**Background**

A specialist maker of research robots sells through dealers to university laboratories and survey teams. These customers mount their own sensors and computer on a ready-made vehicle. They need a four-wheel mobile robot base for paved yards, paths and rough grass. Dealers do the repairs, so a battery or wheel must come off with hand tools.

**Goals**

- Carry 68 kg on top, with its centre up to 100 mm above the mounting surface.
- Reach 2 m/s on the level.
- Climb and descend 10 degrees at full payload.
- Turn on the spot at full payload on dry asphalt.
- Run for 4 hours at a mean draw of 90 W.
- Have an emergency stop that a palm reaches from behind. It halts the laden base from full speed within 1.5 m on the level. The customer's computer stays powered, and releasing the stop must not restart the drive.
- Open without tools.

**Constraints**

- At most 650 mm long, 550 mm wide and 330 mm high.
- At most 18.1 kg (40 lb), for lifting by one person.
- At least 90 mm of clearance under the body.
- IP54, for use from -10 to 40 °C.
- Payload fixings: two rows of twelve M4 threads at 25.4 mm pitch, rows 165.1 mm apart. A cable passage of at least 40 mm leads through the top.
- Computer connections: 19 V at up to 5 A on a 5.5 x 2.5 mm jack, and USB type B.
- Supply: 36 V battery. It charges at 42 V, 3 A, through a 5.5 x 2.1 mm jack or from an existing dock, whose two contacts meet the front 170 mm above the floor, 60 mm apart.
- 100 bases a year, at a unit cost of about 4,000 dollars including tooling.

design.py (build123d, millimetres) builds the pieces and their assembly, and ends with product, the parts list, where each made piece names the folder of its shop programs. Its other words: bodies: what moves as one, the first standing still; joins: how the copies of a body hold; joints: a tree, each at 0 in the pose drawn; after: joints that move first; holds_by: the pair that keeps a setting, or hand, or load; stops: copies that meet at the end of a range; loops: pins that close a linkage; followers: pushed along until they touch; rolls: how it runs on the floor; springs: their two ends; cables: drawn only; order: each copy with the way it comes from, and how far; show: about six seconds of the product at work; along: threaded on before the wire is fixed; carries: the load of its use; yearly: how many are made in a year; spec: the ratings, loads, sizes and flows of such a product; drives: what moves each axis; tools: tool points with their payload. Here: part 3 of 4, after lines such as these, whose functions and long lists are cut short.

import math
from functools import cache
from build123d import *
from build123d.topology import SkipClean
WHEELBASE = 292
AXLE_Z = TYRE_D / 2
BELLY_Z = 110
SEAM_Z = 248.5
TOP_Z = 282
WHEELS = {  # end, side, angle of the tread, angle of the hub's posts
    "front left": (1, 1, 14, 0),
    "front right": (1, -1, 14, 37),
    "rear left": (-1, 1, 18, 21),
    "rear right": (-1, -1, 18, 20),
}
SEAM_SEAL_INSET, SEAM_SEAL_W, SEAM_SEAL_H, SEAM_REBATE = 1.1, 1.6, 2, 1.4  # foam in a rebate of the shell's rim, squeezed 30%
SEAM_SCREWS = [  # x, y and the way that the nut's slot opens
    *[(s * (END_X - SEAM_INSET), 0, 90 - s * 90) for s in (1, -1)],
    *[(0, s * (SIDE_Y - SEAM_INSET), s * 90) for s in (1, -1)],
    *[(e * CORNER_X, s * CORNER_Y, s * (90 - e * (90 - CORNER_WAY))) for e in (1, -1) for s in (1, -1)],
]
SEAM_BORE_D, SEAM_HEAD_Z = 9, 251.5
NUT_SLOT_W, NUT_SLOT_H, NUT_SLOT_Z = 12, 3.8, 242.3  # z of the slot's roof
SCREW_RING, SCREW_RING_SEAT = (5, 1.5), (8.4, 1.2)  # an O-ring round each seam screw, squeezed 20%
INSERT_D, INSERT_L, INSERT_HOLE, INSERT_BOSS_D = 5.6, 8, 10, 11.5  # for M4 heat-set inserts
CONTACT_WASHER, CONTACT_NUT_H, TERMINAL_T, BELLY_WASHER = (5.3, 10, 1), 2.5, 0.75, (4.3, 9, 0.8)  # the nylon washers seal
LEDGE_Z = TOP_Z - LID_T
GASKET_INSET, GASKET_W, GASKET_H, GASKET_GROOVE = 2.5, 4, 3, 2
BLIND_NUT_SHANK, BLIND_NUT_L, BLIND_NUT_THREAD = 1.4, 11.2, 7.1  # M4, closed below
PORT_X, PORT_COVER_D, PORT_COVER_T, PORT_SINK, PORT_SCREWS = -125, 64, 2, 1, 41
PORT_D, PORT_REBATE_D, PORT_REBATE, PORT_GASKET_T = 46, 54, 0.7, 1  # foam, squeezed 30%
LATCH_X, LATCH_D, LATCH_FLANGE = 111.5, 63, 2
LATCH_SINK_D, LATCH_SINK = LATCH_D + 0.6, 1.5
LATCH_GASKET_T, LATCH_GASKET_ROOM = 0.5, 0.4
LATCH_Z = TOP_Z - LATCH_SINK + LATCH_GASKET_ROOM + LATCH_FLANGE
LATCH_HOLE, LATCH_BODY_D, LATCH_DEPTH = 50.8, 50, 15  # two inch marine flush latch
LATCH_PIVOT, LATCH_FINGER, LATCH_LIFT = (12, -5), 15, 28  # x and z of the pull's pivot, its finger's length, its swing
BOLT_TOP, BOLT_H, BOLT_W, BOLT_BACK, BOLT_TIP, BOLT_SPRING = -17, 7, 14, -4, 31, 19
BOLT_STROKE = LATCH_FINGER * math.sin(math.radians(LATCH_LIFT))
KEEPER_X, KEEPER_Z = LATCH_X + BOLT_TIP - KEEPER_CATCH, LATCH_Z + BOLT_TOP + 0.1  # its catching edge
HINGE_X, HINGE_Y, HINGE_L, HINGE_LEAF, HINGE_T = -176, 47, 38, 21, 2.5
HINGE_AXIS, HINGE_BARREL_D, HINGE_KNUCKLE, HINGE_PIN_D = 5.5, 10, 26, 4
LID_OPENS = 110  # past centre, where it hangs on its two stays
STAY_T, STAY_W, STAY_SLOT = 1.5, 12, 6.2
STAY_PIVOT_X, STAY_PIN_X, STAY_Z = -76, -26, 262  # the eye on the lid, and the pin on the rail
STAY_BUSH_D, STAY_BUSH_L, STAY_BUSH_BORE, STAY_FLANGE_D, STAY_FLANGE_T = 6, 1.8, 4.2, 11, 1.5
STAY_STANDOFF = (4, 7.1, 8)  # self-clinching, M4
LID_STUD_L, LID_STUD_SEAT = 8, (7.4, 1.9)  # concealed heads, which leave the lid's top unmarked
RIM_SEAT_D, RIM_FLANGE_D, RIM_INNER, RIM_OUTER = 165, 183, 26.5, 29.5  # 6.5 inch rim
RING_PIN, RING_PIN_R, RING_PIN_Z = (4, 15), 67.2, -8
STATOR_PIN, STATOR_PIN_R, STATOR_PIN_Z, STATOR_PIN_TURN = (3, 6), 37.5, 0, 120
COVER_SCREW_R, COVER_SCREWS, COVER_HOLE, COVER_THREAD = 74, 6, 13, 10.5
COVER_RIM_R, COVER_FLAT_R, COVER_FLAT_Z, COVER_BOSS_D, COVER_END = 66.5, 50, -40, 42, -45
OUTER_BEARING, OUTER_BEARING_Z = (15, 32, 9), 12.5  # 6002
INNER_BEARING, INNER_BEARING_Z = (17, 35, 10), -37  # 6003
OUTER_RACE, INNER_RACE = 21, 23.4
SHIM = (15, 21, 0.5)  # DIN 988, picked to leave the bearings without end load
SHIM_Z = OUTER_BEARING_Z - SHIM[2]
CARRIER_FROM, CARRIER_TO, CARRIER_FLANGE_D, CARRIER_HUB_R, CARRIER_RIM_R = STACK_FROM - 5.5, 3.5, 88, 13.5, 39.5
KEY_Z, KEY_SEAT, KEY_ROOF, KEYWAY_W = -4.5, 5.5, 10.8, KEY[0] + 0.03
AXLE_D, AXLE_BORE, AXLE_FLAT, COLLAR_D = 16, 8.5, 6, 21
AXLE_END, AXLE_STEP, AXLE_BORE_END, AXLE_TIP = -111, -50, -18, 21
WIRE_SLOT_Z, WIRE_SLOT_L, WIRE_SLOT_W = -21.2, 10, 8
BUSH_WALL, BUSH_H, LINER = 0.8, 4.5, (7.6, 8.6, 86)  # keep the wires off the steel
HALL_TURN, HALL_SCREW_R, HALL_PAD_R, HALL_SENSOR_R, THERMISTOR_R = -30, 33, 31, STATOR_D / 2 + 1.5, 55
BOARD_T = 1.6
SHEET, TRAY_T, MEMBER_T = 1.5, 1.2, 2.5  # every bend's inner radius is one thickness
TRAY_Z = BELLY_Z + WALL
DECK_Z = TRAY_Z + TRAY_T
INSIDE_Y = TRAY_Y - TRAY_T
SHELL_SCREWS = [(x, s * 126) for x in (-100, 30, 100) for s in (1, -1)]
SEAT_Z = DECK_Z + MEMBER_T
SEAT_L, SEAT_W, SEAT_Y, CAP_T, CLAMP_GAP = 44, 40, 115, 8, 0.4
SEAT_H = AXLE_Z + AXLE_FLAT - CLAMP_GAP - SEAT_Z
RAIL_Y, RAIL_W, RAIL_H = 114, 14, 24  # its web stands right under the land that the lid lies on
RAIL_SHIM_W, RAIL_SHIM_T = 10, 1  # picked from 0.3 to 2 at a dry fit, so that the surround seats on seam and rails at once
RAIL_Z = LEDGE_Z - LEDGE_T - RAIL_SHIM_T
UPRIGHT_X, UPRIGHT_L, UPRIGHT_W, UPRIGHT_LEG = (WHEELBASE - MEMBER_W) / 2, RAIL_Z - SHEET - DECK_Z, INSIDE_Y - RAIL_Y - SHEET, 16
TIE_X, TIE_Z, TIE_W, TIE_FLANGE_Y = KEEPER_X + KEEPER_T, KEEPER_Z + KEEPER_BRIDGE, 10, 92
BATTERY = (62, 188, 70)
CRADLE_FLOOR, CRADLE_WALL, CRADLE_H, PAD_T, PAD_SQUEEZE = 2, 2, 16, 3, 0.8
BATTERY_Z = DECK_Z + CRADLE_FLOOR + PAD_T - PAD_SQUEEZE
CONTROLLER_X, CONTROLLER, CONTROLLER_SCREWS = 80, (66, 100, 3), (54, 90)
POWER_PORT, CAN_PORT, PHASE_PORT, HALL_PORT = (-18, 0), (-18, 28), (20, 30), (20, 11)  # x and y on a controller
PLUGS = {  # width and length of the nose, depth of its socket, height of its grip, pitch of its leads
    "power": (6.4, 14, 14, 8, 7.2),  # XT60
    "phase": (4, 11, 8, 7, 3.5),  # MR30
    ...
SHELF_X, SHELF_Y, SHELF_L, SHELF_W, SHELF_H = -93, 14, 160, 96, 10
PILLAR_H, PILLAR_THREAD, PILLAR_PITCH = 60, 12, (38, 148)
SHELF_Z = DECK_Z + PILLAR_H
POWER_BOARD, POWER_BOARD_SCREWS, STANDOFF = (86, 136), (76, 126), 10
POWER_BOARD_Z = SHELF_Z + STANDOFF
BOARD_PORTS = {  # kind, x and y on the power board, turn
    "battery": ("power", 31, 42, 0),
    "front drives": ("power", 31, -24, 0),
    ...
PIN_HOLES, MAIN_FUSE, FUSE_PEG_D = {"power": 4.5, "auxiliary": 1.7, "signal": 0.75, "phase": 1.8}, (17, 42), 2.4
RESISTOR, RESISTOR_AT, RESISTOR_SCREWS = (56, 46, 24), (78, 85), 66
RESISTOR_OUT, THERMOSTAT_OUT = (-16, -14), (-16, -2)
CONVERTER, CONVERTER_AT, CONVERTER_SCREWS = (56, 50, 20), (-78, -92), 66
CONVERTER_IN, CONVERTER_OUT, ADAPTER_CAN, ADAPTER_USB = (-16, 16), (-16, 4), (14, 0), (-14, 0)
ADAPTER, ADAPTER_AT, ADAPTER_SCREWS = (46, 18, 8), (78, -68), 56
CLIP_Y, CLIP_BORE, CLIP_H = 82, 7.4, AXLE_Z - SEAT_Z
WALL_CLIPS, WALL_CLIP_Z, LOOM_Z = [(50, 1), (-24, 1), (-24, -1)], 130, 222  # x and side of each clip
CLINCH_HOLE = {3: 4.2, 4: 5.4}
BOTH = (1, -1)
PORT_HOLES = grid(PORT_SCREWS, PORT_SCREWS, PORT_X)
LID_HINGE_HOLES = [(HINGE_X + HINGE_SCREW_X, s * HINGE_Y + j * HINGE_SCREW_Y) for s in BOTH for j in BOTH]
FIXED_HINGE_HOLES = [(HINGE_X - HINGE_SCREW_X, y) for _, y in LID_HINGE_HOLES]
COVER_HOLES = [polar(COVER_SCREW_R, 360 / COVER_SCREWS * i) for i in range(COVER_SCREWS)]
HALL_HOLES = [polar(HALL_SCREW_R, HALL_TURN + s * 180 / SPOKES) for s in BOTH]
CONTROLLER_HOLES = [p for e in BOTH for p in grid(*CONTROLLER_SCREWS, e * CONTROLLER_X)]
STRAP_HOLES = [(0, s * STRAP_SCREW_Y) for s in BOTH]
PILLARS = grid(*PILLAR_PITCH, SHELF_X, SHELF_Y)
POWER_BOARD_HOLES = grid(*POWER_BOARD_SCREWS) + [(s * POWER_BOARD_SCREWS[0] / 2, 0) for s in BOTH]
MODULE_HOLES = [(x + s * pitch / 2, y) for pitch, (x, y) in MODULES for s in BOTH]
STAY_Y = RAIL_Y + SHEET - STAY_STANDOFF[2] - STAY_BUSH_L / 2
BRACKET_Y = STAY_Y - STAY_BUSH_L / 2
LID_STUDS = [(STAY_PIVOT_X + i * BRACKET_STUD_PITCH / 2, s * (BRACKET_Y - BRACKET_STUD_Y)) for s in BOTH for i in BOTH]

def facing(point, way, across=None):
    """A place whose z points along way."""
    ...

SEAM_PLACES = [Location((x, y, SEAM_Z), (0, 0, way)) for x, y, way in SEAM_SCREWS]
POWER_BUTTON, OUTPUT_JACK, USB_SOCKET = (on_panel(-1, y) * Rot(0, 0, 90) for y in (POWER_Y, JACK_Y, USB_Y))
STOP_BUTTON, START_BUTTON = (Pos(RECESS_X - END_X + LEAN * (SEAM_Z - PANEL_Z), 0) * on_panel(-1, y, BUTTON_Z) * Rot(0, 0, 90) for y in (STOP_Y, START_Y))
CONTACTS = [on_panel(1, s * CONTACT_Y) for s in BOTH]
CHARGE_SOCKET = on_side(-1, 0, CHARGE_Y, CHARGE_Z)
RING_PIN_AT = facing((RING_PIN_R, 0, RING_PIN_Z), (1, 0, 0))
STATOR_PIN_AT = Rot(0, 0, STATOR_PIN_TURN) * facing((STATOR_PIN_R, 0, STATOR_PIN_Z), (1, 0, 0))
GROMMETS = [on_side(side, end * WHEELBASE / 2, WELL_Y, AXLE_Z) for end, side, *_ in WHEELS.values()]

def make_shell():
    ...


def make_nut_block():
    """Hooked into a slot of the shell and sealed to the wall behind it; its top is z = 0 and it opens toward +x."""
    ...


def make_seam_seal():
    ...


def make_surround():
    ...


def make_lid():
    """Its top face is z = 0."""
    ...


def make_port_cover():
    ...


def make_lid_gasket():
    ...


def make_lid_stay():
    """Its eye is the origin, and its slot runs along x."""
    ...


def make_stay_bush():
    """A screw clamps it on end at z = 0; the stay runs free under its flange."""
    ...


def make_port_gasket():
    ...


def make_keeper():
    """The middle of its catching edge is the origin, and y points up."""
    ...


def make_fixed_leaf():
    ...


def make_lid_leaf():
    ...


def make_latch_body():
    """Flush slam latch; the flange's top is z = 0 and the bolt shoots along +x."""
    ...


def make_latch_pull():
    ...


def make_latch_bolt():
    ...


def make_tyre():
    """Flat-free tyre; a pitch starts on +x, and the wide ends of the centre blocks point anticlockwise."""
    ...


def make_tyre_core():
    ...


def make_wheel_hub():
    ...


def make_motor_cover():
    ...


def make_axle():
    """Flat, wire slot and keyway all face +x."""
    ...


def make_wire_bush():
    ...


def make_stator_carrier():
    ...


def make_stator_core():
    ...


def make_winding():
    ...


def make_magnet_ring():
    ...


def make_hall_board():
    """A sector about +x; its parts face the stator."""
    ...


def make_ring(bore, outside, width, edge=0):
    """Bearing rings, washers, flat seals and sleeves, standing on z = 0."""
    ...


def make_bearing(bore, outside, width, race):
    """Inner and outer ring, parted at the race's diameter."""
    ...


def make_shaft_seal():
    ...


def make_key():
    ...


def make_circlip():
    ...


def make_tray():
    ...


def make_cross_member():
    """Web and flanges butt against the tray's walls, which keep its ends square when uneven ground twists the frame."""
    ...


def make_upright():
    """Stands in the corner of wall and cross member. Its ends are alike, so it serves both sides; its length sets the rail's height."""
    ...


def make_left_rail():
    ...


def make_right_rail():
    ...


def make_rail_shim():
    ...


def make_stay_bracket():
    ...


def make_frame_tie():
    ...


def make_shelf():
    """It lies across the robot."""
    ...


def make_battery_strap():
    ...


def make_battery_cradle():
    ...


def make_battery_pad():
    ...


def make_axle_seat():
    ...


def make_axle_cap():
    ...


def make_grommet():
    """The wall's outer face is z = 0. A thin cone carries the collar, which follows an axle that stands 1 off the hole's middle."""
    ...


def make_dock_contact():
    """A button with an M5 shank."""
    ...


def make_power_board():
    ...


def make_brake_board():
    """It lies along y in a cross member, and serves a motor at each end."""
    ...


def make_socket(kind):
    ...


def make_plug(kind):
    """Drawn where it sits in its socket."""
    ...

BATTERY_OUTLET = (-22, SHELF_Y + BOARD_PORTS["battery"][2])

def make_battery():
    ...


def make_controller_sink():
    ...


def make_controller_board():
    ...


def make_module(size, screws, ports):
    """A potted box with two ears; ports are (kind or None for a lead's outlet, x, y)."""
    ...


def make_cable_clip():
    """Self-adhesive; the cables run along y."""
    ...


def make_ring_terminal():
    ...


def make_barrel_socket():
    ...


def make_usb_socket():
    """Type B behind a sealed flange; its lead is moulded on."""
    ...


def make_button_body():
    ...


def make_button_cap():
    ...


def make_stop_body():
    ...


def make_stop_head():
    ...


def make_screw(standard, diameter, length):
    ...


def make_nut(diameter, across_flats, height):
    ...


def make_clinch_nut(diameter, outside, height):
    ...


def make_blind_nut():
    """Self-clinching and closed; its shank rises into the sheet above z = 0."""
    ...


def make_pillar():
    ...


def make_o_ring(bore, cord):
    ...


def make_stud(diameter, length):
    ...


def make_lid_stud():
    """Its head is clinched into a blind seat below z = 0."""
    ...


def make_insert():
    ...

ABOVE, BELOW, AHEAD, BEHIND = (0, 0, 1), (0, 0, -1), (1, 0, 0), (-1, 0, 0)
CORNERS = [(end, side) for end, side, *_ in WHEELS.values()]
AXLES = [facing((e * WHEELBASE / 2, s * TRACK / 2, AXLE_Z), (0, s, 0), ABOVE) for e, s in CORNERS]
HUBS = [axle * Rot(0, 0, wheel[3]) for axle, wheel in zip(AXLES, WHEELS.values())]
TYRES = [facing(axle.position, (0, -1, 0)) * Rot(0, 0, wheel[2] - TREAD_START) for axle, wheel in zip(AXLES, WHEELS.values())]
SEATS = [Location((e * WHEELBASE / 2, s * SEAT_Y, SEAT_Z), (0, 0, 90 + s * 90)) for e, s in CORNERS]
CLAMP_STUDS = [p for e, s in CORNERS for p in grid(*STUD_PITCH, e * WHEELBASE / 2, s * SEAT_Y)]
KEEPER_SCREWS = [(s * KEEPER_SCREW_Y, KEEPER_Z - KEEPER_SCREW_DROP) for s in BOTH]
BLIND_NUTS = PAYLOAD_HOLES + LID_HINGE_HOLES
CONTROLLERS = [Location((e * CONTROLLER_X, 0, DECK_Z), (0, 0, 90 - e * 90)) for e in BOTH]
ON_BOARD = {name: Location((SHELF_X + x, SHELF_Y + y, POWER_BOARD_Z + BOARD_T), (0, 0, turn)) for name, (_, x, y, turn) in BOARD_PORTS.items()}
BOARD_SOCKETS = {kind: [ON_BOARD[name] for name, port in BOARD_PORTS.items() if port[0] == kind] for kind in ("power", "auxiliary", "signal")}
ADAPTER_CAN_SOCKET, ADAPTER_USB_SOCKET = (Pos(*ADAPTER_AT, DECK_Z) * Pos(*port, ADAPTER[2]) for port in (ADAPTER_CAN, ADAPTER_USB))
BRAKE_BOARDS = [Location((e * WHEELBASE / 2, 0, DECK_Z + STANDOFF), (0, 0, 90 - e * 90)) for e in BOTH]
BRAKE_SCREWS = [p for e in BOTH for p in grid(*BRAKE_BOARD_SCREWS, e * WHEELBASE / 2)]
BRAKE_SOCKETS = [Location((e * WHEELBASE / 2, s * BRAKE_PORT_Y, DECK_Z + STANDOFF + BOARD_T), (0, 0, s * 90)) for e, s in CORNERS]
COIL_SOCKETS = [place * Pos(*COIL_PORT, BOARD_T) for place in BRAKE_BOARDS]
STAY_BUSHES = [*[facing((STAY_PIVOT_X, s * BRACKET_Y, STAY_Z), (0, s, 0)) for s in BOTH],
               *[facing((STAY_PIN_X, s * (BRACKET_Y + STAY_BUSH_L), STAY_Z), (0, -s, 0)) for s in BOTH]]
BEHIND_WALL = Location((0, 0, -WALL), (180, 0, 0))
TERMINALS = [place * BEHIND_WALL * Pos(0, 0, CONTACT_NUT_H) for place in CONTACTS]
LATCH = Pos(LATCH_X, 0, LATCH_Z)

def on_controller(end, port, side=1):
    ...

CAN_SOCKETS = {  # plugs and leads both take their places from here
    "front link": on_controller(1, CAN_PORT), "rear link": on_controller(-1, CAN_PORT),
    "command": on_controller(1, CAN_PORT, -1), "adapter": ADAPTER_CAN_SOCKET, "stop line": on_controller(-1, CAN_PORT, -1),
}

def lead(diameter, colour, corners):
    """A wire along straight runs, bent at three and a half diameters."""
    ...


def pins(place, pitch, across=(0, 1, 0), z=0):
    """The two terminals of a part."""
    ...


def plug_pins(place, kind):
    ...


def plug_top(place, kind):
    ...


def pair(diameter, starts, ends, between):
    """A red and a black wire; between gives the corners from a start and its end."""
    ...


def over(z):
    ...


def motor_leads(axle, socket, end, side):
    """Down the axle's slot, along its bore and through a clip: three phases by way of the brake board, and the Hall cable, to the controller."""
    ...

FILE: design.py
def harness():
    """Of each pair the red wire joins the first pins, which on a keyed plug is the one at its square end."""
    board = {name: plug_pins(ON_BOARD[name], port[0]) for name, port in BOARD_PORTS.items()}
    can = {name: plug_top(place, "can") for name, place in CAN_SOCKETS.items()}
    converter, resistor = (Pos(*at, DECK_Z + size[2] + 3) for at, size in ((CONVERTER_AT, CONVERTER), (RESISTOR_AT, RESISTOR)))
    gap_x, riser_x, under_z, heavy_z, wall_y = (SHELF_X + SHELF_W / 2 - BATTERY[0] / 2) / 2, -154, 160, LOOM_Z + 6, INSIDE_Y - CLIP_H

    def along_wall(a, b):
        y = wall_y + math.copysign(1.2, a.Y)
        return [(a.X, a.Y, 204), (100, y - 25, under_z), (72, y, WALL_CLIP_Z), (-46, y, WALL_CLIP_Z), (-100, y, LOOM_Z), (b.X, b.Y, LOOM_Z)]

    def down_the_gap(a, b):  # the rear controller is turned round, so its pair crosses on the way down
        x = gap_x + math.copysign(2, b.Y)
        return [(a.X, a.Y, heavy_z), (x, a.Y, heavy_z), (x, b.Y, under_z), (b.X, b.Y, under_z)]

    wires = [wire for axle, socket, corner in zip(AXLES, BRAKE_SOCKETS, CORNERS) for wire in motor_leads(axle, socket, *corner)]
    wires += pair(3.8, pins(Pos(*BATTERY_OUTLET, BATTERY_Z + BATTERY[2] + 4), PLUGS["power"][4]), board["battery"], over(heavy_z))
    wires += pair(3.2, board["front drives"], plug_pins(on_controller(1, POWER_PORT), "power"), lambda a, b: [(a.X, a.Y, heavy_z), (b.X, b.Y, 205)])
    wires += pair(3.2, board["rear drives"], plug_pins(on_controller(-1, POWER_PORT), "power"), down_the_gap)
    wires += pair(2, pins(POWER_BUTTON, 4.8, AHEAD, -37), board["power button"], lambda a, b: [(riser_x, a.Y, a.Z), (riser_x, b.Y, LOOM_Z), (b.X, b.Y, LOOM_Z)])
    for name, place, depth in (("stop button", STOP_BUTTON, 34), ("start button", START_BUTTON, 37)):
        wires += pair(1.4, pins(place, 4.8, AHEAD, -depth), board[name], lambda a, b: [(a.X + 15, a.Y, a.Z), (b.X, b.Y, a.Z)])
    wires += pair(2, board["brake resistor"], pins(resistor * Pos(*RESISTOR_OUT), 4, AHEAD), over(heavy_z + 6))
    wires += pair(1.4, board["thermostat"], pins(resistor * Pos(*THERMOSTAT_OUT), 4), over(LOOM_Z))
    for name, socket, z in zip(("front brakes", "rear brakes"), COIL_SOCKETS, (LOOM_Z - 6, LOOM_Z - 14)):
        wires += pair(1.4, board[name], plug_pins(socket, "signal"), over(z))
    wires += pair(1.4, board["stop line"], plug_pins(CAN_SOCKETS["stop line"], "can"),
                  lambda a, b: [(a.X, a.Y, 210), (a.X + 8, b.Y - 28, 210), (gap_x, b.Y - 28, 210), (gap_x, b.Y - 28, under_z), (b.X, b.Y, under_z)])
    wires += pair(2, board["converter"], pins(converter * Pos(*CONVERTER_IN), 4, BEHIND), over(LOOM_Z - 6))
    wires += pair(2, pins(converter * Pos(*CONVERTER_OUT), 4), pins(OUTPUT_JACK, 4, AHEAD, -18.5),
                  lambda a, b: [(a.X, a.Y, b.Z), (riser_x + 20, a.Y, b.Z), (riser_x - 10, b.Y, b.Z)])
    wires += pair(2, pins(CHARGE_SOCKET, 4, BEHIND, -18.5), board["charger"], lambda a, b: [(a.X, a.X - 119, a.Z), (b.X, a.X - 119, LOOM_Z), (b.X, b.Y, LOOM_Z)])
    wires += pair(2, [(place * Pos(17, 0, 2.2)).position for place in TERMINALS], board["dock"], along_wall)
    a, b = (USB_SOCKET * Pos(0, 0, -24)).position, plug_top(ADAPTER_USB_SOCKET, "usb")
    wires.append(lead(3.4, "black", [a, (riser_x, a.Y, a.Z), (-130, -104, 154), (-90, -104, 154), (-50, -wall_y, WALL_CLIP_Z), (5, -wall_y, WALL_CLIP_Z),
                                     (45, -104, 154), (b.X, b.Y, 154), b]))
    a, b = can["adapter"], can["command"]
    wires.append(lead(2.6, "grey", [a, *over(150)(a, b), b]))
    a, b = can["rear link"], can["front link"]
    wires.append(lead(2.6, "grey", [a, (a.X, a.Y, under_z), (gap_x, a.Y, under_z), (gap_x, a.Y, 200), (b.X, b.Y, 200), b]))
    return wires


# ================================================================ Assembly

if __name__ == "__main__":
    hub, cover, tyre, tyre_core, magnet_ring = make_wheel_hub(), make_motor_cover(), make_tyre(), make_tyre_core(), make_magnet_ring()
    axle, carrier, core, winding, hall_board = make_axle(), make_stator_carrier(), make_stator_core(), make_winding(), make_hall_board()
    (small_inner, small_outer), (large_inner, large_outer) = make_bearing(*OUTER_BEARING, OUTER_RACE), make_bearing(*INNER_BEARING, INNER_RACE)
    seal, key, circlip, grommet, nut_block, brake_board = make_shaft_seal(), make_key(), make_circlip(), make_grommet(), make_nut_block(), make_brake_board()
    wire_bush, liner, stator_pin, ring_pin = make_wire_bush(), make_ring(*LINER), make_stud(*STATOR_PIN), make_stud(*RING_PIN)
    member, upright, seat, cap, rail_shim = make_cross_member(), make_upright(), make_axle_seat(), make_axle_cap(), make_rail_shim()
    stay, stay_bracket, stay_bush, stay_standoff, lid_stud = make_lid_stay(), make_stay_bracket(), make_stay_bush(), make_ring(*STAY_STANDOFF), make_lid_stud()
    sink, controller, clip, contact, terminal = make_controller_sink(), make_controller_board(), make_cable_clip(), make_dock_contact(), make_ring_terminal()
    plugs, sockets = {kind: make_plug(kind) for kind in PLUGS}, {kind: make_socket(kind) for kind in PIN_HOLES}
    fixed_leaf, lid_leaf, insert, barrel_socket = make_fixed_leaf(), make_lid_leaf(), make_insert(), make_barrel_socket()
    cap_4x10, cap_3x6, cap_2x6 = (make_screw("ISO4762", *size) for size in ((4, 10), (3, 6), (2.5, 6)))
    button_4x16, button_4x8, sunk_2x4 = make_screw("ISO7380", 4, 16), make_screw("ISO7380", 4, 8), make_screw("ISO10642", 2, 4)
    nuts = {d: make_nut(d, flats, high) for d, flats, high in ((4, 7, 3.2), (5, 8, CONTACT_NUT_H), (12, 14, 4.3), (16, 19, 4), (19, 22, 3))}
    lock_nuts = {d: make_nut(d, flats, high) for d, flats, high in ((3, 5.5, 4), (4, 7, 5), (5, 8, 6.2), (6, 10, 7))}
    clinch_4, blind_nut, standoff, pillar = make_clinch_nut(4, 7.9, 2), make_blind_nut(), make_ring(3, CLINCH_HOLE[3], STANDOFF), make_pillar()
    stud_6, stud_4, stud_3 = make_stud(6, 38), make_stud(4, 12), make_stud(3, 10)
    shim, belly_washer, contact_washer, screw_ring = make_ring(*SHIM), make_ring(*BELLY_WASHER), make_ring(*CONTACT_WASHER), make_o_ring(*SCREW_RING)
    assembly = Compound(children=[
        Location() * make_shell(),  # Shell-1
        Location() * make_surround(),  # Surround-1
        Pos(0, 0, SEAM_Z - SEAM_REBATE) * make_seam_seal(),  # Seam seal-1
        *[place * nut_block for place in SEAM_PLACES],  # Nut block
        *[place * Pos(0, 0, SCREW_RING[1] / 2 - SCREW_RING_SEAT[1]) * screw_ring for place in SEAM_PLACES],  # Screw seal
        *[Pos(x, y, SEAM_HEAD_Z) * button_4x16 for x, y, _ in SEAM_SCREWS],  # Seam screw
        *[Location((x, y, NUT_SLOT_Z - 3.2), (0, 0, way)) * nuts[4] for x, y, way in SEAM_SCREWS],  # Seam nut
        *[place * grommet for place in GROMMETS],  # Grommet
        Pos(0, 0, TRAY_Z) * make_tray(),  # Frame tray-1
        *[Location((e * WHEELBASE / 2, 0, DECK_Z), (0, 0, 90)) * member for e in BOTH],  # Cross member
        *[facing((e * UPRIGHT_X, s * INSIDE_Y, DECK_Z + UPRIGHT_L / 2), (-e, 0, 0), (0, 0, e * s)) * upright for e, s in CORNERS],  # Upright
        facing((0, RAIL_Y, RAIL_Z), BELOW, AHEAD) * make_left_rail(),  # Left rail-1
        facing((0, -RAIL_Y, RAIL_Z), BELOW, BEHIND) * make_right_rail(),  # Right rail-1
        facing((TIE_X, 0, TIE_Z), BELOW, (0, -1, 0)) * make_frame_tie(),  # Frame tie-1
        *[Pos(0, s * (RAIL_Y + RAIL_W - RAIL_SHIM_W / 2 - 1), RAIL_Z) * rail_shim for s in BOTH],  # Rail shim
        *[facing((STAY_PIN_X, s * (RAIL_Y + SHEET), STAY_Z), (0, -s, 0)) * stay_standoff for s in BOTH],  # Stay standoff
        *[Pos(x, y, DECK_Z) * clinch_4 for x, y in SHELL_SCREWS],  # Frame nut
        *[facing((TIE_X + SHEET, y, z), AHEAD) * clinch_4 for y, z in KEEPER_SCREWS],  # Frame nut
        *[facing((x, y, BELLY_Z), BELOW) * belly_washer for x, y in SHELL_SCREWS],  # Belly washer
        *[facing((x, y, BELLY_Z - BELLY_WASHER[2]), BELOW) * button_4x8 for x, y in SHELL_SCREWS],  # Belly screw
        *[Pos(x, y, DECK_Z) * stud_6 for x, y in CLAMP_STUDS],  # Clamp stud
        *[place * seat for place in SEATS],  # Axle seat
        *[place * Pos(0, 0, SEAT_H + CLAMP_GAP) * cap for place in SEATS],  # Axle cap
        *[Pos(x, y, AXLE_Z + AXLE_FLAT + CAP_T) * lock_nuts[6] for x, y in CLAMP_STUDS],  # Clamp nut
        *[place * axle for place in AXLES],  # Axle
        *[place * Pos(KEY_SEAT, 0, KEY_Z) * key for place in AXLES],  # Key
        *[place * facing((COLLAR_D / 2 - BUSH_H, 0, WIRE_SLOT_Z), AHEAD, ABOVE) * wire_bush for place in AXLES],  # Wire bush
        *[place * Pos(0, 0, AXLE_END - 2) * liner for place in AXLES],  # Axle liner
        *[place * carrier for place in AXLES],  # Stator carrier
        *[place * Pos(0, 0, CARRIER_TO + 0.05) * circlip for place in AXLES],  # Circlip
        *[place * Pos(0, 0, SHIM_Z) * shim for place in AXLES],  # Shim
        *[place * STATOR_PIN_AT * stator_pin for place in AXLES],  # Stator pin
        *[place * core for place in AXLES],  # Stator core
        *[place * winding for place in AXLES],  # Stator winding
        *[place * Location((0, 0, CARRIER_FROM - BOARD_T), (0, 0, HALL_TURN)) * hall_board for place in AXLES],  # Hall board
        *[place * facing((x, y, CARRIER_FROM - BOARD_T), BELOW) * cap_2x6 for place in AXLES for x, y in HALL_HOLES],  # Hall screw
        *[place * Pos(0, 0, OUTER_BEARING_Z) * small_inner for place in AXLES],  # Outboard bearing inner ring
        *[place * Pos(0, 0, OUTER_BEARING_Z) * small_outer for place in AXLES],  # Outboard bearing outer ring
        *[place * Pos(0, 0, INNER_BEARING_Z) * large_inner for place in AXLES],  # Inboard bearing inner ring
        *[place * Pos(0, 0, INNER_BEARING_Z) * large_outer for place in AXLES],  # Inboard bearing outer ring
        *[place * hub for place in HUBS],  # Wheel hub
        *[place * magnet_ring for place in HUBS],  # Magnet ring
        *[place * RING_PIN_AT * ring_pin for place in HUBS],  # Ring pin
        *[place * cover for place in HUBS],  # Motor cover
        *[place * Pos(0, 0, COVER_END) * seal for place in HUBS],  # Shaft seal
        *[place * facing((x, y, -RIM_OUTER), BELOW) * cap_4x10 for place in HUBS for x, y in COVER_HOLES],  # Cover screw
        *[place * tyre for place in TYRES],  # Tyre
        *[place * tyre_core for place in TYRES],  # Tyre core
        Pos(0, 0, DECK_Z) * make_battery_cradle(),  # Battery cradle-1
        Pos(0, 0, DECK_Z + CRADLE_FLOOR) * make_battery_pad(),  # Battery pad-1
        Pos(0, 0, BATTERY_Z) * make_battery(),  # Battery-1
        facing((0, 0, BATTERY_Z + BATTERY[2] + SHEET), BELOW) * make_battery_strap(),  # Battery strap-1
        *[Pos(x, y, TRAY_Z) * stud_4 for x, y in STRAP_HOLES + PILLARS],  # Floor stud
        *[Pos(x, y, DECK_Z + CRADLE_FLOOR + SHEET) * lock_nuts[4] for x, y in STRAP_HOLES],  # Strap nut
        *[place * sink for place in CONTROLLERS],  # Controller heat sink
        *[place * controller for place in CONTROLLERS],  # Controller board
        Pos(*CONVERTER_AT, DECK_Z) * make_module(CONVERTER, CONVERTER_SCREWS, [(None, *CONVERTER_IN), (None, *CONVERTER_OUT)]),  # Converter-1
        Pos(*ADAPTER_AT, DECK_Z) * make_module(ADAPTER, ADAPTER_SCREWS, [("can", *ADAPTER_CAN), ("usb", *ADAPTER_USB)]),  # CAN adapter-1
        Pos(*RESISTOR_AT, DECK_Z) * make_module(RESISTOR, RESISTOR_SCREWS, [(None, *RESISTOR_OUT), (None, *THERMOSTAT_OUT)]),  # Brake resistor-1
        *[Pos(x, y, TRAY_Z) * stud_3 for x, y in CONTROLLER_HOLES + MODULE_HOLES],  # Module stud
        *[Pos(x, y, DECK_Z + CONTROLLER[2]) * lock_nuts[3] for x, y in CONTROLLER_HOLES],  # Module nut
        *[Pos(x, y, DECK_Z + 2) * lock_nuts[3] for x, y in MODULE_HOLES],  # Module nut
        *[Pos(x, y, DECK_Z) * pillar for x, y in PILLARS],  # Pillar
        Location((SHELF_X, SHELF_Y, SHELF_Z), (0, 0, 90)) * make_shelf(),  # Shelf-1
        *[Pos(x, y, SHELF_Z + SHEET) * button_4x8 for x, y in PILLARS],  # Shelf screw
        *[Pos(SHELF_X + x, SHELF_Y + y, SHELF_Z) * standoff for x, y in POWER_BOARD_HOLES],  # Standoff
        Pos(SHELF_X, SHELF_Y, POWER_BOARD_Z) * make_power_board(),  # Power board-1
        *[Pos(SHELF_X + x, SHELF_Y + y, POWER_BOARD_Z + BOARD_T) * cap_3x6 for x, y in POWER_BOARD_HOLES],  # Board screw
        *[Pos(x, y, DECK_Z) * standoff for x, y in BRAKE_SCREWS],  # Standoff
        *[place * brake_board for place in BRAKE_BOARDS],  # Brake board
        *[Pos(x, y, DECK_Z + STANDOFF + BOARD_T) * cap_3x6 for x, y in BRAKE_SCREWS],  # Board screw
        *[place * sockets["phase"] for place in BRAKE_SOCKETS],  # Phase socket
        *[place * sockets["signal"] for place in BOARD_SOCKETS["signal"] + COIL_SOCKETS],  # Signal socket
        *[place * plugs["signal"] for place in BOARD_SOCKETS["signal"] + COIL_SOCKETS],  # Signal plug
        *[place * sockets["power"] for place in BOARD_SOCKETS["power"]],  # Power socket
        *[place * sockets["auxiliary"] for place in BOARD_SOCKETS["auxiliary"]],  # Auxiliary socket
        *[place * plugs["power"] for place in BOARD_SOCKETS["power"] + [on_controller(e, POWER_PORT) for e in BOTH]],  # Power plug
        *[place * plugs["auxiliary"] for place in BOARD_SOCKETS["auxiliary"]],  # Auxiliary plug
        *[place * plugs["phase"] for place in [on_controller(e, PHASE_PORT, s) for e, s in CORNERS] + BRAKE_SOCKETS],  # Phase plug
        *[on_controller(e, HALL_PORT, s) * plugs["hall"] for e, s in CORNERS],  # Hall plug
        *[place * plugs["can"] for place in CAN_SOCKETS.values()],  # CAN plug
        ADAPTER_USB_SOCKET * plugs["usb"],  # USB plug-1
        *[Pos(e * WHEELBASE / 2, s * CLIP_Y, SEAT_Z) * clip for e, s in CORNERS],  # Cable clip
        *[facing((x, s * INSIDE_Y, WALL_CLIP_Z), (0, -s, 0), ABOVE) * clip for x, s in WALL_CLIPS],  # Cable clip
        *[place * Pos(0, 0, CONTACT_WASHER[2]) * contact for place in CONTACTS],  # Dock contact
        *[place * contact_washer for place in CONTACTS],  # Contact washer
        *[place * BEHIND_WALL * nuts[5] for place in CONTACTS],  # Contact nut
        *[place * terminal for place in TERMINALS],  # Ring terminal
        *[place * Pos(0, 0, TERMINAL_T) * lock_nuts[5] for place in TERMINALS],  # Terminal nut
        CHARGE_SOCKET * barrel_socket,  # Charge socket-1
        OUTPUT_JACK * barrel_socket,  # Output jack-1
        *[place * BEHIND_WALL * nuts[12] for place in (CHARGE_SOCKET, OUTPUT_JACK)],  # Socket nut
        POWER_BUTTON * make_button_body(),  # Power button body-1
        POWER_BUTTON * make_button_cap(),  # Power button cap-1
        POWER_BUTTON * BEHIND_WALL * nuts[19],  # Power button nut-1
        STOP_BUTTON * make_stop_body(),  # Stop button body-1

        STOP_BUTTON * make_stop_head(),  # Stop button head-1
        STOP_BUTTON * BEHIND_WALL * nuts[16],  # Stop button nut-1
        START_BUTTON * make_button_body(),  # Start button body-1
        START_BUTTON * make_button_cap(),  # Start button cap-1
        START_BUTTON * BEHIND_WALL * nuts[19],  # Start button nut-1
        USB_SOCKET * make_usb_socket(),  # USB socket-1
        USB_SOCKET * BEHIND_WALL * nuts[16],  # USB socket nut-1
        *[Pos(x, y, TOP_Z) * insert for x, y in FIXED_HINGE_HOLES],  # Insert
        facing((KEEPER_X, 0, KEEPER_Z), AHEAD) * make_keeper(),  # Keeper-1
        *[facing((KEEPER_X, y, z), BEHIND) * cap_4x10 for y, z in KEEPER_SCREWS],  # Keeper screw
        Pos(0, 0, LEDGE_Z - GASKET_GROOVE) * make_lid_gasket(),  # Lid gasket-1
        Pos(0, 0, TOP_Z) * make_lid(),  # Lid-1
        *[Pos(x, y, LEDGE_Z) * blind_nut for x, y in BLIND_NUTS],  # Blind nut
        *[facing((x, y, LEDGE_Z), BELOW) * lid_stud for x, y in LID_STUDS],  # Lid stud
        *[facing((STAY_PIVOT_X, s * BRACKET_Y, LEDGE_Z), BELOW, (-s, 0, 0)) * stay_bracket for s in BOTH],  # Stay bracket
        *[facing((x, y, LEDGE_Z - SHEET), BELOW) * lock_nuts[4] for x, y in LID_STUDS],  # Bracket nut
        *[place * Location((0, 0, -SHEET), (180, 0, 0)) * clinch_4 for place in STAY_BUSHES[:2]],  # Pivot nut
        *[facing((STAY_PIVOT_X, s * (STAY_Y - STAY_T / 2), STAY_Z), (0, s, 0)) * stay for s in BOTH],  # Lid stay
        *[place * stay_bush for place in STAY_BUSHES],  # Stay bush
        *[place * Pos(0, 0, STAY_BUSH_L + STAY_FLANGE_T) * button_4x8 for place in STAY_BUSHES],  # Stay screw
        Pos(PORT_X, 0, TOP_Z - PORT_SINK - PORT_REBATE) * make_port_gasket(),  # Port gasket-1
        Pos(PORT_X, 0, TOP_Z - PORT_SINK) * make_port_cover(),  # Port cover-1
        *[Pos(x, y, TOP_Z - PORT_SINK + PORT_COVER_T) * sunk_2x4 for x, y in PORT_HOLES],  # Port screw
        *[Pos(HINGE_X, s * HINGE_Y, TOP_Z) * fixed_leaf for s in BOTH],  # Hinge fixed leaf
        *[Pos(HINGE_X, s * HINGE_Y, TOP_Z) * lid_leaf for s in BOTH],  # Hinge lid leaf
        *[Pos(x, y, TOP_Z + HINGE_T) * cap_4x10 for x, y in LID_HINGE_HOLES],  # Lid screw
        *[Pos(x, y, TOP_Z + HINGE_T) * cap_4x10 for x, y in FIXED_HINGE_HOLES],  # Hinge screw
        LATCH * make_latch_body(),  # Latch body-1
        LATCH * make_latch_pull(),  # Latch pull-1
        LATCH * make_latch_bolt(),  # Latch bolt-1
        LATCH * facing((BOLT_BACK - BOLT_SPRING, 0, BOLT_TOP - BOLT_H / 2), AHEAD) * make_ring(4.5, 5.5, BOLT_SPRING),  # Latch spring-1
        Pos(LATCH_X, 0, TOP_Z - LATCH_SINK) * make_ring(LATCH_HOLE, LATCH_D - 1, LATCH_GASKET_T),  # Latch gasket-1
        facing((LATCH_X, 0, LEDGE_Z), BELOW) * make_nut(LATCH_BODY_D, 56, 5),  # Latch nut-1
    ])


# ================================================================ Product

def copies(name, first, last=None):
    """Name-1 to Name-first, or Name-first to Name-last."""
    return [f"{name}-{i}" for i in (range(first, last + 1) if last else range(1, first + 1))]


def put(what, way=None, travel=30, **more):
    step = {"put": [what] if isinstance(what, str) else what, **more}
    return {**step, "from": list(way), "travel": travel} if way else step


def made(name, material, finish):
    return {name: {"folder": name.lower().replace(" ", "_"), "material": material, "finish": finish}}


def bought(name, material, finish, grams, **more):
    return {"bought": name, "material": material, "finish": finish, "grams": grams, **more}


def thread(male, diameter, pitch, start, end):
    return [{"male": male, "d": diameter, "pitch": pitch, "from": [0, 0, start], "to": [0, 0, end]}]


def under_tie(name):
    """The front axles' seats and caps come in sideways under the tie; the rear ones drop straight in."""
    return [put(f"{name}-{n}", path=[[0, 0, 45], [0, -60 * side, 0], [-60, 0, 0], [0, 0, 130]]) if end > 0 else put(f"{name}-{n}", ABOVE, 170)
            for n, (end, side) in enumerate(CORNERS, 1)]


def brake_sockets(n):
    return [*copies("Phase socket", 2 * n - 1, 2 * n), f"Signal socket-{6 + n}"]


def wheel_steps(n, side):
    out, back = (0, side, 0), (0, -side, 0)
    return [
        {"group": f"stator {n}", "steps": [
            put(f"Axle-{n}"), put([f"Key-{n}", f"Wire bush-{n}"], ABOVE), put(f"Axle liner-{n}", back, 100),
            put(f"Stator carrier-{n}", out, 45), put([f"Circlip-{n}", f"Shim-{n}"], out), put(f"Stator pin-{n}", (AXLES[n - 1] * STATOR_PIN_AT).z_axis.direction),
            put([f"Stator core-{n}", f"Stator winding-{n}"], out, 50), put(f"Hall board-{n}", back), put(copies("Hall screw", 2 * n - 1, 2 * n), back)]},
        {"group": f"cover {n}", "steps": [
            put(f"Motor cover-{n}"), put(f"Shaft seal-{n}", out), put([f"Inboard bearing inner ring-{n}", f"Inboard bearing outer ring-{n}"], out)]},
        {"group": f"wheel {n}", "steps": [
            put(f"Wheel hub-{n}"), put([f"Outboard bearing inner ring-{n}", f"Outboard bearing outer ring-{n}"], back, 60),
            put(f"Ring pin-{n}", (HUBS[n - 1] * RING_PIN_AT).z_axis.direction), put(f"Magnet ring-{n}", back, 50),
            put([f"Tyre-{n}", f"Tyre core-{n}"], back, 80), put(f"@stator {n}", back, 70), put(f"@cover {n}", back, 100),
            put(copies("Cover screw", COVER_SCREWS * (n - 1) + 1, COVER_SCREWS * n), back)]},
    ]


BLACK, BODY_BLACK, TYRE_BLACK, SCREW_BLACK = "#2b2b2d paint", "#2b2b2d plastic", "#232323 rubber", "blackened stainless steel"
FRAME_STEEL = ("structural steel S355", "dark grey paint")
MOTOR = "frameless outer-rotor hub motor 137 x 18, keyed, 27 slots, 30 magnets N42H, 36 V 250 W, 1 N m/A, 6.7 N m rated, 20 N m peak"
TYRE = "flat-free tyre 70/65-6.5, block tread, foam core"
DRIVER = "dual brushless motor controller, 12 to 50 V, 2 x 30 A, Hall and motor thermistor inputs, stop input, CAN, built-in tilt sensor and gyro"
HINGE = "torque hinge 42 x 38, 1.2 N m, for M4"
SLAM_LATCH = "flush pull slam latch, 2 inch, stainless, sealed, with gasket"
BUTTON = "panel push button 19 mm, latching, flush, 5 A, IP65 with panel seal"
START = "panel push button 19 mm, momentary, flush, 1 NO, IP65 with panel seal"
STOP = "emergency stop button 16 mm, one-piece body, 30 mm head, twist release, 1 NC, IP65 with panel seal"
RAILS = ["Left rail-1", "Right rail-1"]
EACH = range(1, len(WHEELS) + 1)
STAYS = {"left stay": 1, "right stay": -1}
MODULE_STUDS = len(CONTROLLER_HOLES + MODULE_HOLES)
TURNING = ("Wheel hub", "Magnet ring", "Ring pin", "Motor cover", "Shaft seal", "Tyre", "Tyre core", "Outboard bearing outer ring", "Inboard bearing outer ring")
BOLT_Z = LATCH_Z + BOLT_TOP - BOLT_H / 2
BOLT_DRAWN = {"Latch bolt-1": [-BOLT_STROKE, 0, 0]}
UNDER_TIE = [[0, 0, 45], [-40, 0, 0], [0, 0, 130]]

product = {
    "name": "Four-wheel mobile robot base",
    "yearly": 100,
    "pieces": {
        # Shell and surround exceed the printer; moulded, tools included, the two cost less than the shell alone sintered in parts.
        **made("Shell", "ASA", BODY_BLACK), **made("Surround", "ASA", BODY_BLACK), **made("Nut block", "PA12", "black plastic"),
        **made("Frame tray", *FRAME_STEEL), **made("Cross member", *FRAME_STEEL), **made("Upright", *FRAME_STEEL),
        **made("Left rail", *FRAME_STEEL), **made("Right rail", *FRAME_STEEL), **made("Frame tie", *FRAME_STEEL),
        **made("Axle seat", "aluminium 6061-T6", "aluminium"), **made("Axle cap", "aluminium 6061-T6", "aluminium"),
        **made("Stator carrier", "aluminium 6061-T6", "aluminium"), **made("Axle", "stainless steel 420", "stainless steel"),  # bought tempered
        **made("Wheel hub", "aluminium A356", BLACK), **made("Motor cover", "aluminium A356", BLACK),
        **made("Wire bush", "PA12", "white plastic"), **made("Hall board", "FR4", "green"), **made("Power board", "FR4", "green"),
        **made("Brake board", "FR4", "green"), **made("Battery cradle", "PA12", "grey plastic"), **made("Rail shim", "aluminium 5052-H32", "aluminium"),
        **made("Lid stay", "stainless steel 304", "stainless steel"), **made("Stay bracket", "stainless steel 304", "stainless steel"), **made("Stay bush", "brass C360", "brass"),
        **made("Battery strap", "aluminium 5052-H32", "aluminium"), **made("Shelf", "aluminium 5052-H32", "aluminium"),
        **made("Dock contact", "brass C360", "nickel"), **made("Keeper", "stainless steel 304", "stainless steel"),
        **made("Lid", "aluminium 6061-T6", "brushed aluminium"), **made("Port cover", "aluminium 5052-H32", "#3a3c40 paint"),
        # The foam of these two is soft closed-cell EPDM
        **made("Port gasket", "foam", "black rubber"), **made("Battery pad", "foam", "black rubber"),
        "Tyre": bought(TYRE, "rubber NR", TYRE_BLACK, 550),
        "Tyre core": bought(TYRE, "foam", "grey rubber", 230),
        "Stator core": bought(MOTOR, "laminated silicon steel", "steel", 510),
        "Stator winding": bought(MOTOR, "copper", "copper", 257),
        "Magnet ring": bought(MOTOR, "steel ring with neodymium magnets", "nickel", 372),
        # The bearings are sealed and greased (2RS) with C3 clearance, of which the housing takes 8 of at least 11 microns; seals and cage are not drawn
        "Outboard bearing inner ring": {"bought": "BEARING 6002"}, "Outboard bearing outer ring": {"bought": "BEARING 6002"},
        "Inboard bearing inner ring": {"bought": "BEARING 6003"}, "Inboard bearing outer ring": {"bought": "BEARING 6003"},
        "Shaft seal": bought("rotary shaft seal 17 x 30 x 7, type A, nbr", "rubber", "black rubber", 7.4),
        "Key": bought("round-ended key 5 x 5 x 12 to DIN 6885", "steel C45", "bright steel", 2.1),
        "Circlip": bought("shaft circlip DIN 471 17 x 1, groove 16.2 x 1.1", "spring steel", "blackened spring steel", 0.8, flexible=True),
        "Seam seal": bought("sponge cord 1.6 x 2, closed-cell EPDM, joined to a ring", "foam", "black rubber", 2),
        "Lid gasket": bought("self-adhesive hollow D seal 4 x 3, EPDM sponge, 0.06 N/mm at 33%, joined to a ring", "foam", "black rubber", 5),
        "Shim": bought("shim ring 15 x 21 x 0.5, steel, DIN 988", "steel", "bright steel", 0.7),
        "Pillar": bought("hexagon standoff M4 x 60, female-female, 7 across flats, aluminium", "aluminium", "aluminium", 6.2,
                         threads=thread(False, 4, 0.7, 0, PILLAR_THREAD) + thread(False, 4, 0.7, PILLAR_H, PILLAR_H - PILLAR_THREAD)),
        "Blind nut": bought("self-clinching blind nut M4, closed end, for a 5.4 hole", "stainless steel 304", "stainless steel", 1.2,
                            threads=thread(False, 4, 0.7, BLIND_NUT_SHANK, BLIND_NUT_SHANK - BLIND_NUT_THREAD)),
        "Axle liner": bought("silicone sleeving 7.6 x 0.5", "silicone", "white rubber", 1.3),
        "Grommet": bought("membrane grommet for a 25 mm hole and a 2.5 mm panel, grips 16 mm, EPDM", "rubber EPDM", "black rubber", 2),
        "Battery": bought("lithium-ion battery pack 10S3P, 36 V 10 Ah, 30 A, with protection board and thermistor", "lithium-ion cells in a PVC sleeve", "blue plastic", 1480),
        "Controller heat sink": bought(DRIVER, "aluminium", "aluminium", 63),
        "Controller board": bought(DRIVER, "glass-epoxy board", "green", 50),
        "Converter": bought("potted DC-DC converter, 30 to 50 V in, 19 V 5 A out", "aluminium", "aluminium", 105),
        "CAN adapter": bought("USB to CAN adapter module, 5 V, with mounting ears", "ABS", "black plastic", 12),
        "Brake resistor": bought("aluminium-clad braking resistor 4.7 ohm, 100 W, 500 W for 10 s, with 80 C thermal switch", "aluminium", "aluminium", 130),
        "USB socket": bought("sealed USB type B panel socket with M16 neck, on a 0.35 m lead", "PA6-GF30", "black plastic", 7, threads=thread(True, 16, 1, 0, -14)),
        "USB socket nut": bought("panel nut M16 x 1", "PA6", "grey plastic", 1.5, threads=thread(False, 16, 1, 0, 4)),
        "USB plug": bought("USB mini-B cable plug", "PVC", "black plastic", 1.5),
        "Signal socket": bought("JST PH board header, 2 ways, 2 A", "PA6", "white plastic", 0.15),
        "Signal plug": bought("JST PH cable plug, 2 ways, 2 A", "PA6", "white plastic", 0.15),
        "Phase socket": bought("MR30 board socket, 3 ways, 15 A, 30 A peak", "PA6", "yellow plastic", 1.2),
        "Power socket": bought("XT60 board socket, 30 A", "PA6", "yellow plastic", 3.5),
        "Power plug": bought("XT60 cable plug, 30 A", "PA6", "yellow plastic", 3.5),
        "Auxiliary socket": bought("JST VH board header, 2 ways, 10 A", "PA6", "white plastic", 0.6),
        "Auxiliary plug": bought("JST VH cable plug, 2 ways, 10 A", "PA6", "white plastic", 0.7),
        "Phase plug": bought("MR30 cable plug, 3 ways, 15 A, 30 A peak", "PA6", "yellow plastic", 1.5),
        "Hall plug": bought("JST PH cable plug, 6 ways", "PA6", "white plastic", 0.3),
        "CAN plug": bought("JST PH cable plug, 4 ways", "PA6", "white plastic", 0.2),
        "Cable clip": bought("self-adhesive stand-off cable clip 7 mm", "PA6", "white plastic", 0.8),
        "Ring terminal": bought("insulated ring lug M5 for 1 mm2 wire", "copper, tinned", "tin", 0.6),
        # Sockets and buttons are sold with a panel seal under the flange, which is not drawn
        "Charge socket": bought("sealed DC power jack 5.5 x 2.1 with M12 neck, 48 V 3 A", "PA6-GF30", "black plastic", 2.6, threads=thread(True, 12, 1, -14, 0)),
        "Output jack": bought("sealed DC power jack 5.5 x 2.5 with M12 neck, 24 V 5 A", "PA6-GF30", "black plastic", 2.6, threads=thread(True, 12, 1, -14, 0)),
        "Socket nut": bought("panel nut M12 x 1", "brass", "nickel", 2.1, threads=thread(False, 12, 1, 0, 4.3)),
        "Power button body": bought(BUTTON, "stainless steel 304", "stainless steel", 21.6, threads=thread(True, 19, 1, 0, -16)),
        "Power button cap": bought(BUTTON, "stainless steel 304", "stainless steel", 3.6),
        "Power button nut": bought("panel nut M19 x 1", "brass", "nickel", 4.2, threads=thread(False, 19, 1, 0, 3)),
        "Stop button body": bought(STOP, "PA6", "yellow plastic", 10, threads=thread(True, 16, 1, 0, -9.5)),
        "Stop button head": bought(STOP, "PA6", "red plastic", 6),
        "Stop button nut": bought("panel nut M16 x 1", "PA6", "grey plastic", 1.5, threads=thread(False, 16, 1, 0, 4)),
        "Start button body": bought(START, "stainless steel 304", "stainless steel", 21.6, threads=thread(True, 19, 1, 0, -16)),
        "Start button cap": bought(START, "stainless steel 304", "stainless steel", 3.6),
        "Start button nut": bought("panel nut M19 x 1", "brass", "nickel", 4.2, threads=thread(False, 19, 1, 0, 3)),
        "Insert": bought("heat-set insert M4, 8 long, 6.3 over the knurl, for a 5.6 hole", "brass", "brass", 1, threads=thread(False, 4, 0.7, 0, -INSERT_L)),
        "Lid stud": bought("concealed-head self-clinching stud M4, 8 long, for a 7.4 blind hole", "stainless steel 304", "stainless steel", 1.4,
                           threads=thread(True, 4, 0.7, 0, LID_STUD_L)),
        "Pivot nut": bought("self-clinching nut M4, hardened, for stainless sheet to 90 HRB and a 5.4 hole", "stainless steel A286", "stainless steel", 0.65,
                            threads=thread(False, 4, 0.7, 2, -0.9)),
        "Hinge fixed leaf": bought(HINGE, "zinc die-cast", "black paint", 19),
        "Hinge lid leaf": bought(HINGE, "zinc die-cast", "black paint", 23),
        "Latch body": bought(SLAM_LATCH, "stainless steel 316", "polished stainless steel", 105, threads=thread(True, LATCH_BODY_D, 1.5, -LATCH_FLANGE, -LATCH_DEPTH)),
        "Latch pull": bought(SLAM_LATCH, "stainless steel 316", "polished stainless steel", 38),
        "Latch bolt": bought(SLAM_LATCH, "stainless steel 316", "stainless steel", 24),
        "Latch spring": bought(SLAM_LATCH, "stainless spring steel 301", "stainless steel", 0.4),
        "Latch gasket": bought(SLAM_LATCH, "rubber EPDM", "black rubber", 0.6),
        "Latch nut": bought("lock nut M50 x 1.5, nylon", "PA6", "black plastic", 4, threads=thread(False, LATCH_BODY_D, 1.5, 0, 5)),
        # Every screw carries a nylon patch, which locks and seals its thread
        "Seam screw": {"bought": "ISO7380 M4x16", "finish": SCREW_BLACK}, "Seam nut": {"bought": "ISO4032 M4", "finish": SCREW_BLACK}, "Screw seal": {"bought": "ORING 5x1.5"},
        "Belly screw": {"bought": "ISO7380 M4x8", "finish": SCREW_BLACK}, "Belly washer": {"bought": "NYLON M4", "finish": "black plastic"}, "Frame nut": {"bought": "CLINCH M4"},
        "Clamp stud": {"bought": "STUD M6x38"}, "Clamp nut": {"bought": "ISO7040 M6"},
        "Cover screw": {"bought": "ISO4762 M4x10", "finish": SCREW_BLACK}, "Hall screw": {"bought": "ISO4762 M2.5x6"},
        "Ring pin": {"bought": "ISO2338 4x15"}, "Stator pin": {"bought": "ISO2338 3x6"},
        "Floor stud": {"bought": "STUD M4x12"}, "Strap nut": {"bought": "ISO10511 M4"},
        "Module stud": {"bought": "STUD M3x10"}, "Module nut": {"bought": "ISO10511 M3"},
        "Shelf screw": {"bought": "ISO7380 M4x8"}, "Standoff": {"bought": "STANDOFF M3x10"}, "Board screw": {"bought": "ISO4762 M3x6"},
        "Contact washer": {"bought": "NYLON M5", "finish": "black plastic"}, "Contact nut": {"bought": "ISO4035 M5"}, "Terminal nut": {"bought": "ISO7040 M5"},
        "Stay standoff": {"bought": "STANDOFF M4x8"}, "Stay screw": {"bought": "ISO7380 M4x8"}, "Bracket nut": {"bought": "ISO10511 M4"},
        "Keeper screw": {"bought": "ISO4762 M4x10"}, "Port screw": {"bought": "ISO10642 M2x4", "finish": SCREW_BLACK},
        "Lid screw": {"bought": "ISO4762 M4x10", "finish": "stainless steel"}, "Hinge screw": {"bought": "ISO4762 M4x10", "finish": SCREW_BLACK},
    },
    "bodies": {
        "frame": ["Frame tray-1"],
        **{f"{name} wheel": [f"{piece}-{n}" for piece in TURNING] + copies("Cover screw", COVER_SCREWS * (n - 1) + 1, COVER_SCREWS * n) for n, name in enumerate(WHEELS, 1)},
        "lid": ["Lid-1", "Port cover-1", "Latch body-1", "Latch spring-1", "Latch gasket-1", "Latch nut-1", "Port gasket-1",
                *copies("Blind nut", len(BLIND_NUTS)), *copies("Port screw", 4), *copies("Hinge lid leaf", 2), *copies("Lid screw", 4),
                *copies("Lid stud", 4), *copies("Bracket nut", 4), *copies("Stay bracket", 2), *copies("Pivot nut", 2), *copies("Stay bush", 2), *copies("Stay screw", 2)],
        **{name: [f"Lid stay-{n}"] for n, name in enumerate(STAYS, 1)},
        "latch pull": ["Latch pull-1"],
        "latch bolt": ["Latch bolt-1"],
        "power button": ["Power button cap-1"],
        "stop button": ["Stop button head-1"],
        "start button": ["Start button cap-1"],
    },
    "joins": [
        *[[copy, "Shell-1", "glue"] for copy in copies("Nut block", len(SEAM_SCREWS))],
        *[[shim, rail, "glue"] for shim, rail in zip(copies("Rail shim", 2), RAILS)],
        *[[f"Wire bush-{n}", f"Axle-{n}", "glue"] for n in EACH],
        ["Seam seal-1", "Shell-1", "glue"], ["Lid gasket-1", "Surround-1", "glue"], ["Port gasket-1", "Lid-1", "glue"], ["Battery pad-1", "Battery cradle-1", "glue"],
        # The frame is TIG stitched in a jig. The cross members' ends are welded to the walls in full, the webs from outside, clear of the axle seats.
        *[[copy, "Frame tray-1", "weld"] for copy in copies("Cross member", 2) + copies("Upright", 4)],
        *[[f"Upright-{n}", other, "weld"] for n in EACH for other in (f"Cross member-{(n + 1) // 2}", RAILS[(n - 1) % 2])],
        *[["Frame tie-1", rail, "weld"] for rail in RAILS],
        # Self-clinching parts: the sheet flows into an undercut of each shank, which is drawn plain
        *[[copy, "Frame tray-1", "press"] for copy in copies("Frame nut", 6) + copies("Module stud", MODULE_STUDS) + copies("Floor stud", 6)],
        *[[copy, "Frame tie-1", "press"] for copy in copies("Frame nut", 7, 8)],
        *[[copy, f"Cross member-{1 + i // 8}", "press"] for i, copy in enumerate(copies("Clamp stud", 16))],
        *[[copy, "Shelf-1", "press"] for copy in copies("Standoff", len(POWER_BOARD_HOLES))],
        *[[copy, f"Cross member-{1 + i // 4}", "press"] for i, copy in enumerate(copies("Standoff", 7, 14))],
        *[[copy, sheet, "press"] for copy, sheet in zip(copies("Stay standoff", 2) + copies("Pivot nut", 2), RAILS + copies("Stay bracket", 2))],
        *[[copy, "Lid-1", "press"] for copy in copies("Blind nut", len(BLIND_NUTS)) + copies("Lid stud", 4)],
        *[[copy, "Surround-1", "press"] for copy in copies("Insert", 4)],  # melted in
        # The shaft seals' oversize and the dowels' m6 are drawn at nominal size; stator and tyre shut the dowels in
        *[[f"{a}-{n}", f"{b}-{n}", "press"] for n in EACH for a, b in (
            ("Stator carrier", "Axle"), ("Stator core", "Stator carrier"), ("Magnet ring", "Wheel hub"), ("Tyre", "Wheel hub"), ("Shaft seal", "Motor cover"),
            ("Stator pin", "Stator carrier"), ("Ring pin", "Wheel hub"), ("Axle liner", "Axle"),
            ("Outboard bearing outer ring", "Wheel hub"), ("Inboard bearing outer ring", "Motor cover"))],
        *[[f"Cable clip-{n}", f"Cross member-{(n + 1) // 2}" if n in EACH else "Frame tray-1", "glue"] for n in range(1, 8)],
        *[[copy, "Power board-1", "solder"] for copy in copies("Power socket", 3) + copies("Auxiliary socket", 5) + copies("Signal socket", 6)],
        *[[copy, f"Brake board-{n}", "solder"] for n in (1, 2) for copy in brake_sockets(n)],
        *[[plug, socket, "press"] for plug, socket in zip(copies("Signal plug", 8) + copies("Phase plug", 5, 8), copies("Signal socket", 8) + copies("Phase socket", 4))],
        *[[plug, socket, "press"] for plug, socket in zip(copies("Power plug", 5), copies("Power socket", 3) + copies("Controller board", 2))],
        *[[plug, socket, "press"] for plug, socket in zip(copies("Auxiliary plug", 5), copies("Auxiliary socket", 5))],  # these also latch
        *[[f"{plug}-{n}", f"Controller board-{(n + 1) // 2}", "press"] for n in EACH for plug in ("Phase plug", "Hall plug")],
        *[[plug, socket, "press"] for plug, socket in zip(copies("CAN plug", 5), (*copies("Controller board", 2), "Controller board-1", "CAN adapter-1", "Controller board-2"))],
        ["USB plug-1", "CAN adapter-1", "press"],
    ],
    "joints": [
        *[{"name": f"{name} wheel", "type": "hinge", "on": "frame", "moves": f"{name} wheel", "at": list(place.position), "axis": [0, 1, 0]} for name, place in zip(WHEELS, AXLES)],
        {"name": "lid", "type": "hinge", "on": "frame", "moves": "lid", "at": [HINGE_X, 0, TOP_Z + HINGE_AXIS], "axis": [0, -1, 0], "range": [0, LID_OPENS],
         "after": {"latch pull": LATCH_LIFT}, "holds_by": ["Hinge fixed leaf-1", "Hinge lid leaf-1"]},
        *[{"name": name, "type": "hinge", "on": "lid", "moves": name, "at": [STAY_PIVOT_X, s * STAY_Y, STAY_Z], "axis": [0, 1, 0]} for name, s in STAYS.items()],
        {"name": "latch pull", "type": "hinge", "on": "lid", "moves": "latch pull", "at": [LATCH_X + LATCH_PIVOT[0], 0, LATCH_Z + LATCH_PIVOT[1]], "axis": [0, 1, 0],
         "range": [0, LATCH_LIFT], "holds_by": "hand"},  # the bolt's spring lays it flat again
        {"name": "latch bolt", "type": "slide", "on": "lid", "moves": "latch bolt", "at": [LATCH_X, 0, BOLT_Z], "axis": [-1, 0, 0], "range": [0, BOLT_STROKE]},
        {"name": "power button", "type": "slide", "on": "frame", "moves": "power button", "at": list(POWER_BUTTON.position), "axis": [1, 0, 0], "range": [0, 2.5]},
        {"name": "stop button", "type": "slide", "on": "frame", "moves": "stop button", "at": list(STOP_BUTTON.position), "axis": [1, 0, 0], "range": [0, 4]},
        {"name": "start button", "type": "slide", "on": "frame", "moves": "start button", "at": list(START_BUTTON.position), "axis": [1, 0, 0], "range": [0, 2.5]},
    ],
    "loops": [{"between": [name, "frame"], "type": "slot", "at": [STAY_PIN_X, s * STAY_Y, STAY_Z], "axis": [0, 1, 0], "along": [1, 0, 0]} for name, s in STAYS.items()],
    "stops": [
        {"joint": "lid", "at": 0, "between": ["Lid-1", "Surround-1"]},
        {"joint": "lid", "at": LID_OPENS, "between": ["Lid stay-1", "Stay bush-3"]},
        *[{"joint": "latch pull", "at": at, "between": ["Latch pull-1", "Latch body-1"]} for at in (0, LATCH_LIFT)],
    ],
    "followers": [{"joint": "latch bolt", "between": ["Latch bolt-1", "Latch pull-1"], "toward": -1}],
    "springs": [{"copy": "Latch spring-1", "from": ["lid", [LATCH_X + BOLT_BACK - BOLT_SPRING, 0, BOLT_Z]], "to": ["latch bolt", [LATCH_X + BOLT_BACK, 0, BOLT_Z]]}],
    # Direct drive: 1 N m/A at 6.7 A, and the peak at 23 A; the battery feeds 16 N m on all four at once. 900 degrees a second is 2 m/s.
    # Fully laden, a wheel needs 5.6 N m on a ten degree climb, 2.8 more to gain 1 m/s each second, and 14.7 to turn on the spot.
    # Such turns may fill a fifth of the time: each winding's thermistor turns its current down from 110 C, and off at 130.
    "drives": [{"joint": f"{name} wheel", "by": [f"Stator core-{n}", f"Magnet ring-{n}"], "rated": 6.7, "peak": 20, "speed": 900, "brake": False} for n, name in enumerate(WHEELS, 1)],
    "rolls": {"along": [1, 0, 0], "wheels": [[f"{name} wheel", f"Tyre-{n}"] for n, name in enumerate(WHEELS, 1)]},
    # The full payload's centre lies 100 above the lid at most. The controllers ramp the speed at 2 m/s2, in a stop too;
    # so laden it would pitch at 4.3 on the level and at 2.6 down ten degrees, where their tilt sensors and gyros hold it to 0.5 m/s.
    "tools": [{"on": "Lid-1", "at": [0, 0, TOP_Z], "payload_kg": 68}],
    "carries": [{"on": ["Lid-1"], "newtons": 667}],
